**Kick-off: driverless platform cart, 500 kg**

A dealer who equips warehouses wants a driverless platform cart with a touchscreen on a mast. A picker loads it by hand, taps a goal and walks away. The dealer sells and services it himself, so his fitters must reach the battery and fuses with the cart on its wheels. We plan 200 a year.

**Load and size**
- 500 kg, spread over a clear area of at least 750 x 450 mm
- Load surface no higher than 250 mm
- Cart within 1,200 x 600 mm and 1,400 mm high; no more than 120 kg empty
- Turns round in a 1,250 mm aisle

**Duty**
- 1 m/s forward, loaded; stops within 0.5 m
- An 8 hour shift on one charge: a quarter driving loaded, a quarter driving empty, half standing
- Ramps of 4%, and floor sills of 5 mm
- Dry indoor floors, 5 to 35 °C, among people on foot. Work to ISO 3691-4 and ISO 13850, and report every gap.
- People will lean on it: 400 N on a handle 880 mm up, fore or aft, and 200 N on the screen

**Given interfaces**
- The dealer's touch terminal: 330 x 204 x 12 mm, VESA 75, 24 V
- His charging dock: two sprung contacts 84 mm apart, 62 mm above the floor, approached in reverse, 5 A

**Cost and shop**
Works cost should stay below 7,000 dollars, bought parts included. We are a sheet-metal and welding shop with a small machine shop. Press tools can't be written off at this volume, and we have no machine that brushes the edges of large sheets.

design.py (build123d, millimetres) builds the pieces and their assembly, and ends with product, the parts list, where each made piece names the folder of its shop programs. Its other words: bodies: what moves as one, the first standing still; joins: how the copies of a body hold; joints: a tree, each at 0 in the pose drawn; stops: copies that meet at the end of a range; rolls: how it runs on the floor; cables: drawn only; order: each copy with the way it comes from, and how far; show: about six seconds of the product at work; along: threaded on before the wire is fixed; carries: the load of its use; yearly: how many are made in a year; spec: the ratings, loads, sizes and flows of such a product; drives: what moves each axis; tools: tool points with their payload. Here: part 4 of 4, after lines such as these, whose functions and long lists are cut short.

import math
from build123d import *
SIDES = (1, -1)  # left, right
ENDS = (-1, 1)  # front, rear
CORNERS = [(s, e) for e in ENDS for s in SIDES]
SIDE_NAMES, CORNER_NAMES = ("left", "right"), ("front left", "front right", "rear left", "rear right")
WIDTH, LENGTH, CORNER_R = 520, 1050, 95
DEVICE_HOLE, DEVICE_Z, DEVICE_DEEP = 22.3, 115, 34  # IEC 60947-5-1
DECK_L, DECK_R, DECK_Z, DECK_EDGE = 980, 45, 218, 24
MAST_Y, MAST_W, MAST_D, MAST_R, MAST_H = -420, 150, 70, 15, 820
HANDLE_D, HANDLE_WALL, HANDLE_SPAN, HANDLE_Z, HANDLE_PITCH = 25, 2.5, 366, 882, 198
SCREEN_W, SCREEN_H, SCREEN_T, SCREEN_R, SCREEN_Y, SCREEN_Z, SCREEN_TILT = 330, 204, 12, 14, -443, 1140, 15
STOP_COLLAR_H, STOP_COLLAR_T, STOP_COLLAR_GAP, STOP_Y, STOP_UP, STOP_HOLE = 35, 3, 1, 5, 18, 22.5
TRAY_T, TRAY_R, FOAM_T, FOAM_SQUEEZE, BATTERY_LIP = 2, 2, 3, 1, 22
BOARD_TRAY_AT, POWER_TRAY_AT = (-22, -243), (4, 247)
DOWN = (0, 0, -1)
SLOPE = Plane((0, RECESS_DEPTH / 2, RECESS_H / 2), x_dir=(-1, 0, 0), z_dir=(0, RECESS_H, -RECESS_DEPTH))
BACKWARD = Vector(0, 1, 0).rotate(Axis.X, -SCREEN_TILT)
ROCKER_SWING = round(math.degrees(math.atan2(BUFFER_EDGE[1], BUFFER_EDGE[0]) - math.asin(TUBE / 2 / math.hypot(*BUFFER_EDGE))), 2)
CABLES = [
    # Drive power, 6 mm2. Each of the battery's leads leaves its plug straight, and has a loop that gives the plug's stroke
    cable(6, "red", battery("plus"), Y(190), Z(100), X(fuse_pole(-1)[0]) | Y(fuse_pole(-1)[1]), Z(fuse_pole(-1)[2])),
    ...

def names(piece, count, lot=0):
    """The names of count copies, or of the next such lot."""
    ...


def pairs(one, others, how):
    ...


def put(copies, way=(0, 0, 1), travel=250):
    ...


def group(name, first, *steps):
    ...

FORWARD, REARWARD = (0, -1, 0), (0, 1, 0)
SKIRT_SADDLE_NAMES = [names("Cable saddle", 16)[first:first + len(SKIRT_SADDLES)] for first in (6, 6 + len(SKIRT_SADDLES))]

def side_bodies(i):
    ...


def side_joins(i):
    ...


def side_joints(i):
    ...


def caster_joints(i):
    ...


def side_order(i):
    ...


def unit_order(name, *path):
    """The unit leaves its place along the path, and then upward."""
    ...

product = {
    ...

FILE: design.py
    "bodies": {"frame": ["Frame tub-1"], **side_bodies(0), **side_bodies(1),
               **{f"{name} {part}": [f"{piece}-{i + 1}"] for i, name in enumerate(CORNER_NAMES) for part, piece in (("fork", "Caster fork"), ("caster", "Caster wheels"))}},
    "joins": [
        # MIG fillets on frame, rockers and deck; TIG on shell, rear panel and collar; the studs are projection-welded
        *pairs("Frame tub-1", [*names("Cross beam", 2), *names("Shelf", 2), "End plate-1", *names("Stop ear", 2), "Caster tube-1", "Battery tray-1"], "weld"),
        *pairs("Cross beam-1", names("Shell seat", 2) + names("Pivot lug", 2), "weld"), *pairs("Cross beam-2", names("Shell seat", 2, 1), "weld"),
        *(join for beam in names("Cross beam", 2) for join in pairs(beam, names("Stop ear", 2), "weld")),
        *pairs("Caster tube-1", names("Caster pad", 2, 1), "weld"), *side_joins(0), *side_joins(1),
        *pairs("Deck plate-1", ["Deck band-1", *names("Long rib", 2), *names("Cross rib", 5), "Mast foot-1"], "weld"), ["Mast cap-1", "Stop collar-1", "weld"],
        *pairs("Deck plate-1", names("Deck tab", 4), "weld"), *pairs("Cross rib-1", names("Deck tab", 2), "weld"), *pairs("Cross rib-5", names("Deck tab", 2, 1), "weld"),
        *([f"Deck tab-{n}", f"Tab nut-{n}", "press"] for n in range(1, 5)),
        *pairs("Mast foot-1", names("Long rib", 2), "weld"), *(join for rib in names("Long rib", 2) for join in pairs(rib, names("Cross rib", 5), "weld")),
        *pairs("Skirt-1", ["Front cover-1", "Rear cover-1", *names("Weld stud", 2)], "weld"), ["Front cover-1", "V wall-1", "weld"], ["Rear cover-1", "V wall-2", "weld"],
        *pairs("Well wall-1", ["Rear panel-1", "Well floor-1"], "weld"),
        *pairs("Skirt-1", [*names("Corner light", 4), "Badge-1", "Toe edge-1"], "glue"), *([f"Corner light-{n}", f"Light lens-{n}", "glue"] for n in range(1, 5)),
        ["Camera bezel-1", "Camera pane-1", "glue"], *pairs("Deck band-1", names("Slot light", 4), "glue"), *pairs("Screen hood-1", names("Aerial", 2), "glue"),
        *pairs("Battery tray-1", names("Battery pad", 2), "glue"), ["Battery strap-1", "Battery pad-3", "glue"],
        *pairs("Frame tub-1", names("Cable saddle", 6), "glue"), *(join for saddles in SKIRT_SADDLE_NAMES for join in pairs("Skirt-1", saddles, "glue")),
        # Nuts, studs and standoffs are self-clinching: the sheet flows into their groove as they are pressed
        *pairs("Skirt-1", names("Skirt nut", 4), "press"), *pairs("Rear panel-1", names("Dock nut", 2), "press"),
        *pairs("Board tray-1", names("Tray nut", 4) + names("Board standoff", 8), "press"), *pairs("Power tray-1", names("Tray nut", 4, 1) + names("Tray stud", 4) + names("Board standoff", 4, 2), "press"),
        *pairs("Screen bracket-1", names("Hood standoff", 2), "press"), *pairs("Frame tub-1", names("Grommet", 4), "snap"), ["End plate-1", "End grommet-1", "snap"],
    ],
    "joints": [*side_joints(0), *side_joints(1), *(joint for i in range(4) for joint in caster_joints(i))],
    "stops": [{"joint": f"{side} rocker", "at": e * ROCKER_SWING, "between": [f"{piece}-{i + 1}", f"Buffer-{i + 2 + e}"]}
              for i, side in enumerate(SIDE_NAMES) for e, piece in zip(ENDS, ("Rocker beam", "Axle seat"))],
    # Direct drive: 116 rpm is 1 m/s. At 607 kg a wheel needs 5 N m to roll, 12.5 to gain 0.3 m/s2, 18 to climb a 3 degree ramp and 25 to start on it;
    # it then bears 1.05 kN, with the load centred, and grips to 60 N m at a friction of 0.7. Parked on that ramp it pulls with 13 N m a wheel, on brakes of 30.
    # The peak gives 1160 N, against 1020 to creep over a sill of 3 mm; 5 to 10 mm take a run-up of 0.5 m/s. On the spot it turns with 240 N m (185 at a friction
    # of 0.5) against 140 to swing the casters. To turn and to brake on all wheels, 500 kg are centred within 150 of the axle (100 at 0.5).
    "drives": [{"joint": f"{side} wheel", "by": [f"Stator-{i + 1}", f"Rotor-{i + 1}"], "rated": 19, "peak": 48, "speed": 695, "brake": True} for i, side in enumerate(SIDE_NAMES)],
    "tools": [{"on": "Deck plate-1", "at": [0, 0, DECK_Z], "payload_kg": 500}],
    "rolls": {"along": list(FORWARD), "wheels": [*([f"{side} wheel", f"Tyre-{i + 1}"] for i, side in enumerate(SIDE_NAMES)),
                                                 *([f"{name} caster", f"Caster wheels-{i + 1}"] for i, name in enumerate(CORNER_NAMES))]},
    "carries": [{"on": ["Deck plate-1"], "newtons": 4905}],
    # Rails
    #   38.4 V 40 A: battery, main fuse, main switch, contactor, servo driver (2 x 15 A, 30 A peak; it draws 40 A at most), on 6 mm2 leads.
    #   38.4 V 2 A: from the contactor's inlet to the 5 A fuse beside it on the distribution board, and on 1 mm2 to the power board. The computers stay on
    #     at a stop. For the second before the contactor closes, a contact of the safety relay charges the driver's capacitors from that fuse through 220 ohm.
    #   38.4 V 3 A: from the battery's service port, which stays live with the main port off or the pack run down to its reserve, by a fuse to the key switch.
    #   24 V 1.4 A from the power board: safety relay, and from it the contactor's coil and the driver's logic; touchscreen and slot lights.
    #   12 V 1.7 A from the power board: computer; control board, which switches the corner lights and makes 3.3 V for itself and the inertial sensor.
    #   5 V 1.1 A from the power board: through the computer's sensor ports to the depth camera and, by the control board, to both lidars.
    #   43.2 V 5 A in: charging socket or dock contacts, each through its own diode, so that neither is ever live from inside; a fuse; the battery's charge port.
    # Each wheel: three phase leads and an encoder lead to the servo driver, which the control board commands by CAN; the battery reports charge, current
    # and warmth on that bus. The driver's brake output (halved once lifted) goes by the distribution board through two force-guided contacts of the safety
    # relay in series, and then through a diode to each coil. A two-way suppressor across each coil ends its current against 55 V: the brakes set in 50 ms.
    # Stop: the safety relay trips on any of the four buttons (two channels), on the toe edge, on the key, on a plug in the charging socket, on an open mast
    # plug, and when the pulses end on either of its two watchdog inputs. The control board switches the relay's own 24 V onto these by two transistors: one is
    # pulsed by its controller, which reads both lidars, the other by the computer, which reads the lidars and the camera. Each stops pulsing if something is in
    # the stopping path, or if a sensor falls silent. The relay then takes the driver's torque off, drops the contactor, and opens the brakes' contacts, whatever
    # the driver's output and bus do: 607 kg stop from 1 m/s in 0.44 m. It restarts only if the contactor's mirror contact shows it open, and after a button or
    # the edge only by the reset button. The key lifts the brakes for pushing in any of these states. No camera looks back, so the cart reverses only at
    # 0.1 m/s, to dock or to free itself. Speaker, aerials, screen, camera and control board go to the computer.
    "cables": CABLES,
    # The leads are laid as their units go in, and those of the hubs before the potting; the order lists pieces only
    "order": [
        {"put": ["Frame tub-1"]}, put("Battery tray-1"), put("Caster tube-1", (1, 0, 0), 310), put(names("Caster pad", 2, 1), DOWN, 90),
        put(names("Cross beam", 2), travel=60), put(names("Pivot lug", 2), DOWN, 180), put(names("Shell seat", 4), DOWN, 150),
        put([*names("Shelf", 2), *names("Stop ear", 2)], travel=60), put("End plate-1", FORWARD, 60),
        put(names("Buffer", 4), DOWN, 150), *(put(names("Grommet", 4)[i::2], (s, 0, 0), 30) for i, s in enumerate(SIDES)), put("End grommet-1", FORWARD, 60),
        group("boards", "Board tray-1", put(names("Tray nut", 4), travel=20), put(names("Board standoff", 8), DOWN, 20),
              put(["Power board-1", "Control board-1"], travel=30), put(names("Board screw", 8), travel=30)),
        group("switchgear", "Power tray-1", put(names("Tray nut", 4, 1), travel=20), put([*names("Tray stud", 4), *names("Board standoff", 4, 2)], DOWN, 20),
              put(["Main fuse-1", "Contactor-1", "Distribution board-1"], travel=30), put([*names("Stud nut", 4), *names("Board screw", 4, 2)], travel=60)),
        {"put": ["@boards"], "path": [[0, 0, BATTERY_LIP + 3], [0, -BOARD_TRAY_AT[1], 0], [0, 0, 150]]}, put("@switchgear", REARWARD, 400), put(names("Tray screw", 8), DOWN, 20),
        {"put": ["Speaker-1"], "path": [[0, 85, 0], [0, 0, 120]]}, put(names("Speaker screw", 4), FORWARD, 60),
        *unit_order("Inertial sensor", [0, -30, 0]), *unit_order("Servo driver", [0, 0, 16], [7, 0, 0], [0, -220, 0]),
        *unit_order("Computer"), *unit_order("Safety relay"), put("Mast socket-1", travel=60), put(names("Connector screw", 2), travel=60),
        *(put(names("Cable saddle", 3, i), (-s, 0, 0), 20) for i, s in enumerate(SIDES)),
        *side_order(0), *side_order(1),
        *(put([f"Caster plate-{n}", f"Caster fork-{n}", f"Caster wheels-{n}"], DOWN, 100) for n in range(1, 5)), put(names("Caster screw", 16), DOWN, 110),
        put(names("Battery pad", 2)), put("Battery-1"),
        group("strap", "Battery strap-1", put("Battery pad-3", DOWN, 40)), put("@strap", travel=60), put(names("Strap screw", 2), travel=60),
        group("camera", "Camera bezel-1", put("Camera pane-1", -SLOPE.z_dir, 30), put("Depth camera-1", REARWARD, 30), put(names("Camera screw", 2), REARWARD, 30)),
        group("shell", "Skirt-1", put(names("Weld stud", 2), REARWARD, 30), put(["Front cover-1", "Rear cover-1"], travel=50), put(names("V wall", 2), travel=50),
              put(names("Skirt nut", 4), FORWARD, 30), *(put(f"Corner light-{n + 1}", (-s, -e, 0), 60) for n, (s, e) in enumerate(CORNERS)),
              *(put(f"Light lens-{n + 1}", (s, e, 0), 100) for n, (s, e) in enumerate(CORNERS)),
              put("@camera", REARWARD, 40), put(names("Bezel nut", 2), REARWARD, 30), put("Badge-1", FORWARD, 20), put("Toe edge-1", DOWN, 30),
              *(put(saddles, (-s, 0, 0), 20) for saddles, s in zip(SKIRT_SADDLE_NAMES, SIDES))),
        put("@shell"), put(names("Shell screw", 8), travel=60), put(names("Lidar", 2), travel=60), put(names("Lidar screw", 6), DOWN, 180),
        group("panel", "Rear panel-1", put("Well wall-1", FORWARD, 20), put("Well floor-1", FORWARD, 20),
              put(names("Dock nut", 2), FORWARD, 40), put("Dock block-1", REARWARD, 20), put(names("Dock screw", 2), REARWARD, 40),
              put(names("Dock contact", 2), REARWARD, 20), put(names("Contact screw", 4), REARWARD, 40),
              put(names("Terminal sleeve", 2), FORWARD, 40), put(names("Contact nut", 4), FORWARD, 40),
              put(["Stop button-1", "Reset button-1", "Brake release switch-1", "Charge socket-1"], REARWARD, 90), put(names("Panel nut", 4), FORWARD, 60),
              put("Main switch-1", FORWARD, 60), put(names("Switch screw", 4), REARWARD, 60)),
        put("@panel", REARWARD, 100), put(names("Panel screw", 4), REARWARD, 50),
        group("hood", "Screen hood-1", put(names("Aerial", 2), FORWARD, 80)), group("cap", "Mast cap-1", put("Stop collar-1", travel=20)),
        group("bracket", "Screen bracket-1", put(names("Hood standoff", 2), -BACKWARD, 30)),
        group("front stop", "Stop plate-1", put("Stop button-4", FORWARD, 50), put("Panel nut-7", REARWARD, 60)),
        group("mast", "Mast-1", put(names("Handle bar", 2), (1, 0, 0), 200), put("Handle-1", (1, 0, 0), 60), put("Handle-2", (-1, 0, 0), 60),
              put(names("Handle screw", 4), REARWARD, 50), put("@cap", travel=30), put(names("Cap screw", 4), travel=80), put("@bracket", travel=60),
              put(names("Bracket screw", 2), travel=170), *(step for i, s in enumerate(SIDES) for step in (
                  put(f"Stop button-{i + 2}", (s, 0, 0), 50), {"put": [f"Panel nut-{i + 5}"], "path": [[-s * (DEVICE_DEEP - STOP_COLLAR_T + 0.5), 0, 0], [0, 0, STOP_COLLAR_H], [0, MAST_D, 0]]})),
              put("@front stop", FORWARD, 80), put(names("Stop plate screw", 4), FORWARD, 60),
              put(["Touchscreen-1", "Screen gasket-1", "Screen glass-1"], -BACKWARD, 40), put(names("Screen screw", 4), BACKWARD, 80),
              put("@hood", REARWARD, 100), put(names("Hood screw", 2), BACKWARD, 80)),
        group("deck", "Deck plate-1", put("Deck band-1", DOWN, 40), put("Mast foot-1", DOWN, 70), put(names("Cross rib", 5), DOWN, 70), put(names("Long rib", 2), DOWN, 70),
              put(names("Deck tab", 4), DOWN, 70), *(put(names("Tab nut", 4)[i::2], (s, 0, 0), 30) for i, s in enumerate(SIDES)), put(names("Slot light", 4), DOWN, 70),
              put("@mast", travel=50), put(names("Mast screw", 4), DOWN, 90), put("Mast plug-1", DOWN, 70), put(names("Connector screw", 2, 1), DOWN, 70)),
        # For service these four screws come out from the sides, with the robot on its wheels, and the deck lifts off with no lead to hold it;
        # battery, its plugs and the blade fuses then lie open from above, and the main fuse once the battery is out
        put("@deck", travel=100), *(put(names("Deck screw", 4)[i::2], (s, 0, 0), 200) for i, s in enumerate(SIDES)),
    ],
    "show": [
        {"light": True, "seconds": 0.5},
        {"move": {"roll": 900}, "seconds": 2.5},
        {"move": {f"{name} swivel": 180 for name in CORNER_NAMES}, "seconds": 0.8},
        {"move": {"roll": 650}, "seconds": 2.5},
    ],
    "spec": {"size": [WIDTH, None, 1240], "grams": 95000, "volts": 38.4, "watts": 110, "run_hours": 8,
             "loads": [{"on": "Handle-1", "newtons": 400, "way": list(REARWARD), "at": [(HANDLE_SPAN - HANDLE_D) / 2, MAST_Y, HANDLE_Z]},
                       {"on": "Touchscreen-1", "newtons": 200, "way": list(REARWARD), "at": [0, SCREEN_Y, SCREEN_Z]},
                       {"joint": "left wheel", "newton_metres": 48}, {"joint": "right wheel", "newton_metres": 48}]},
}
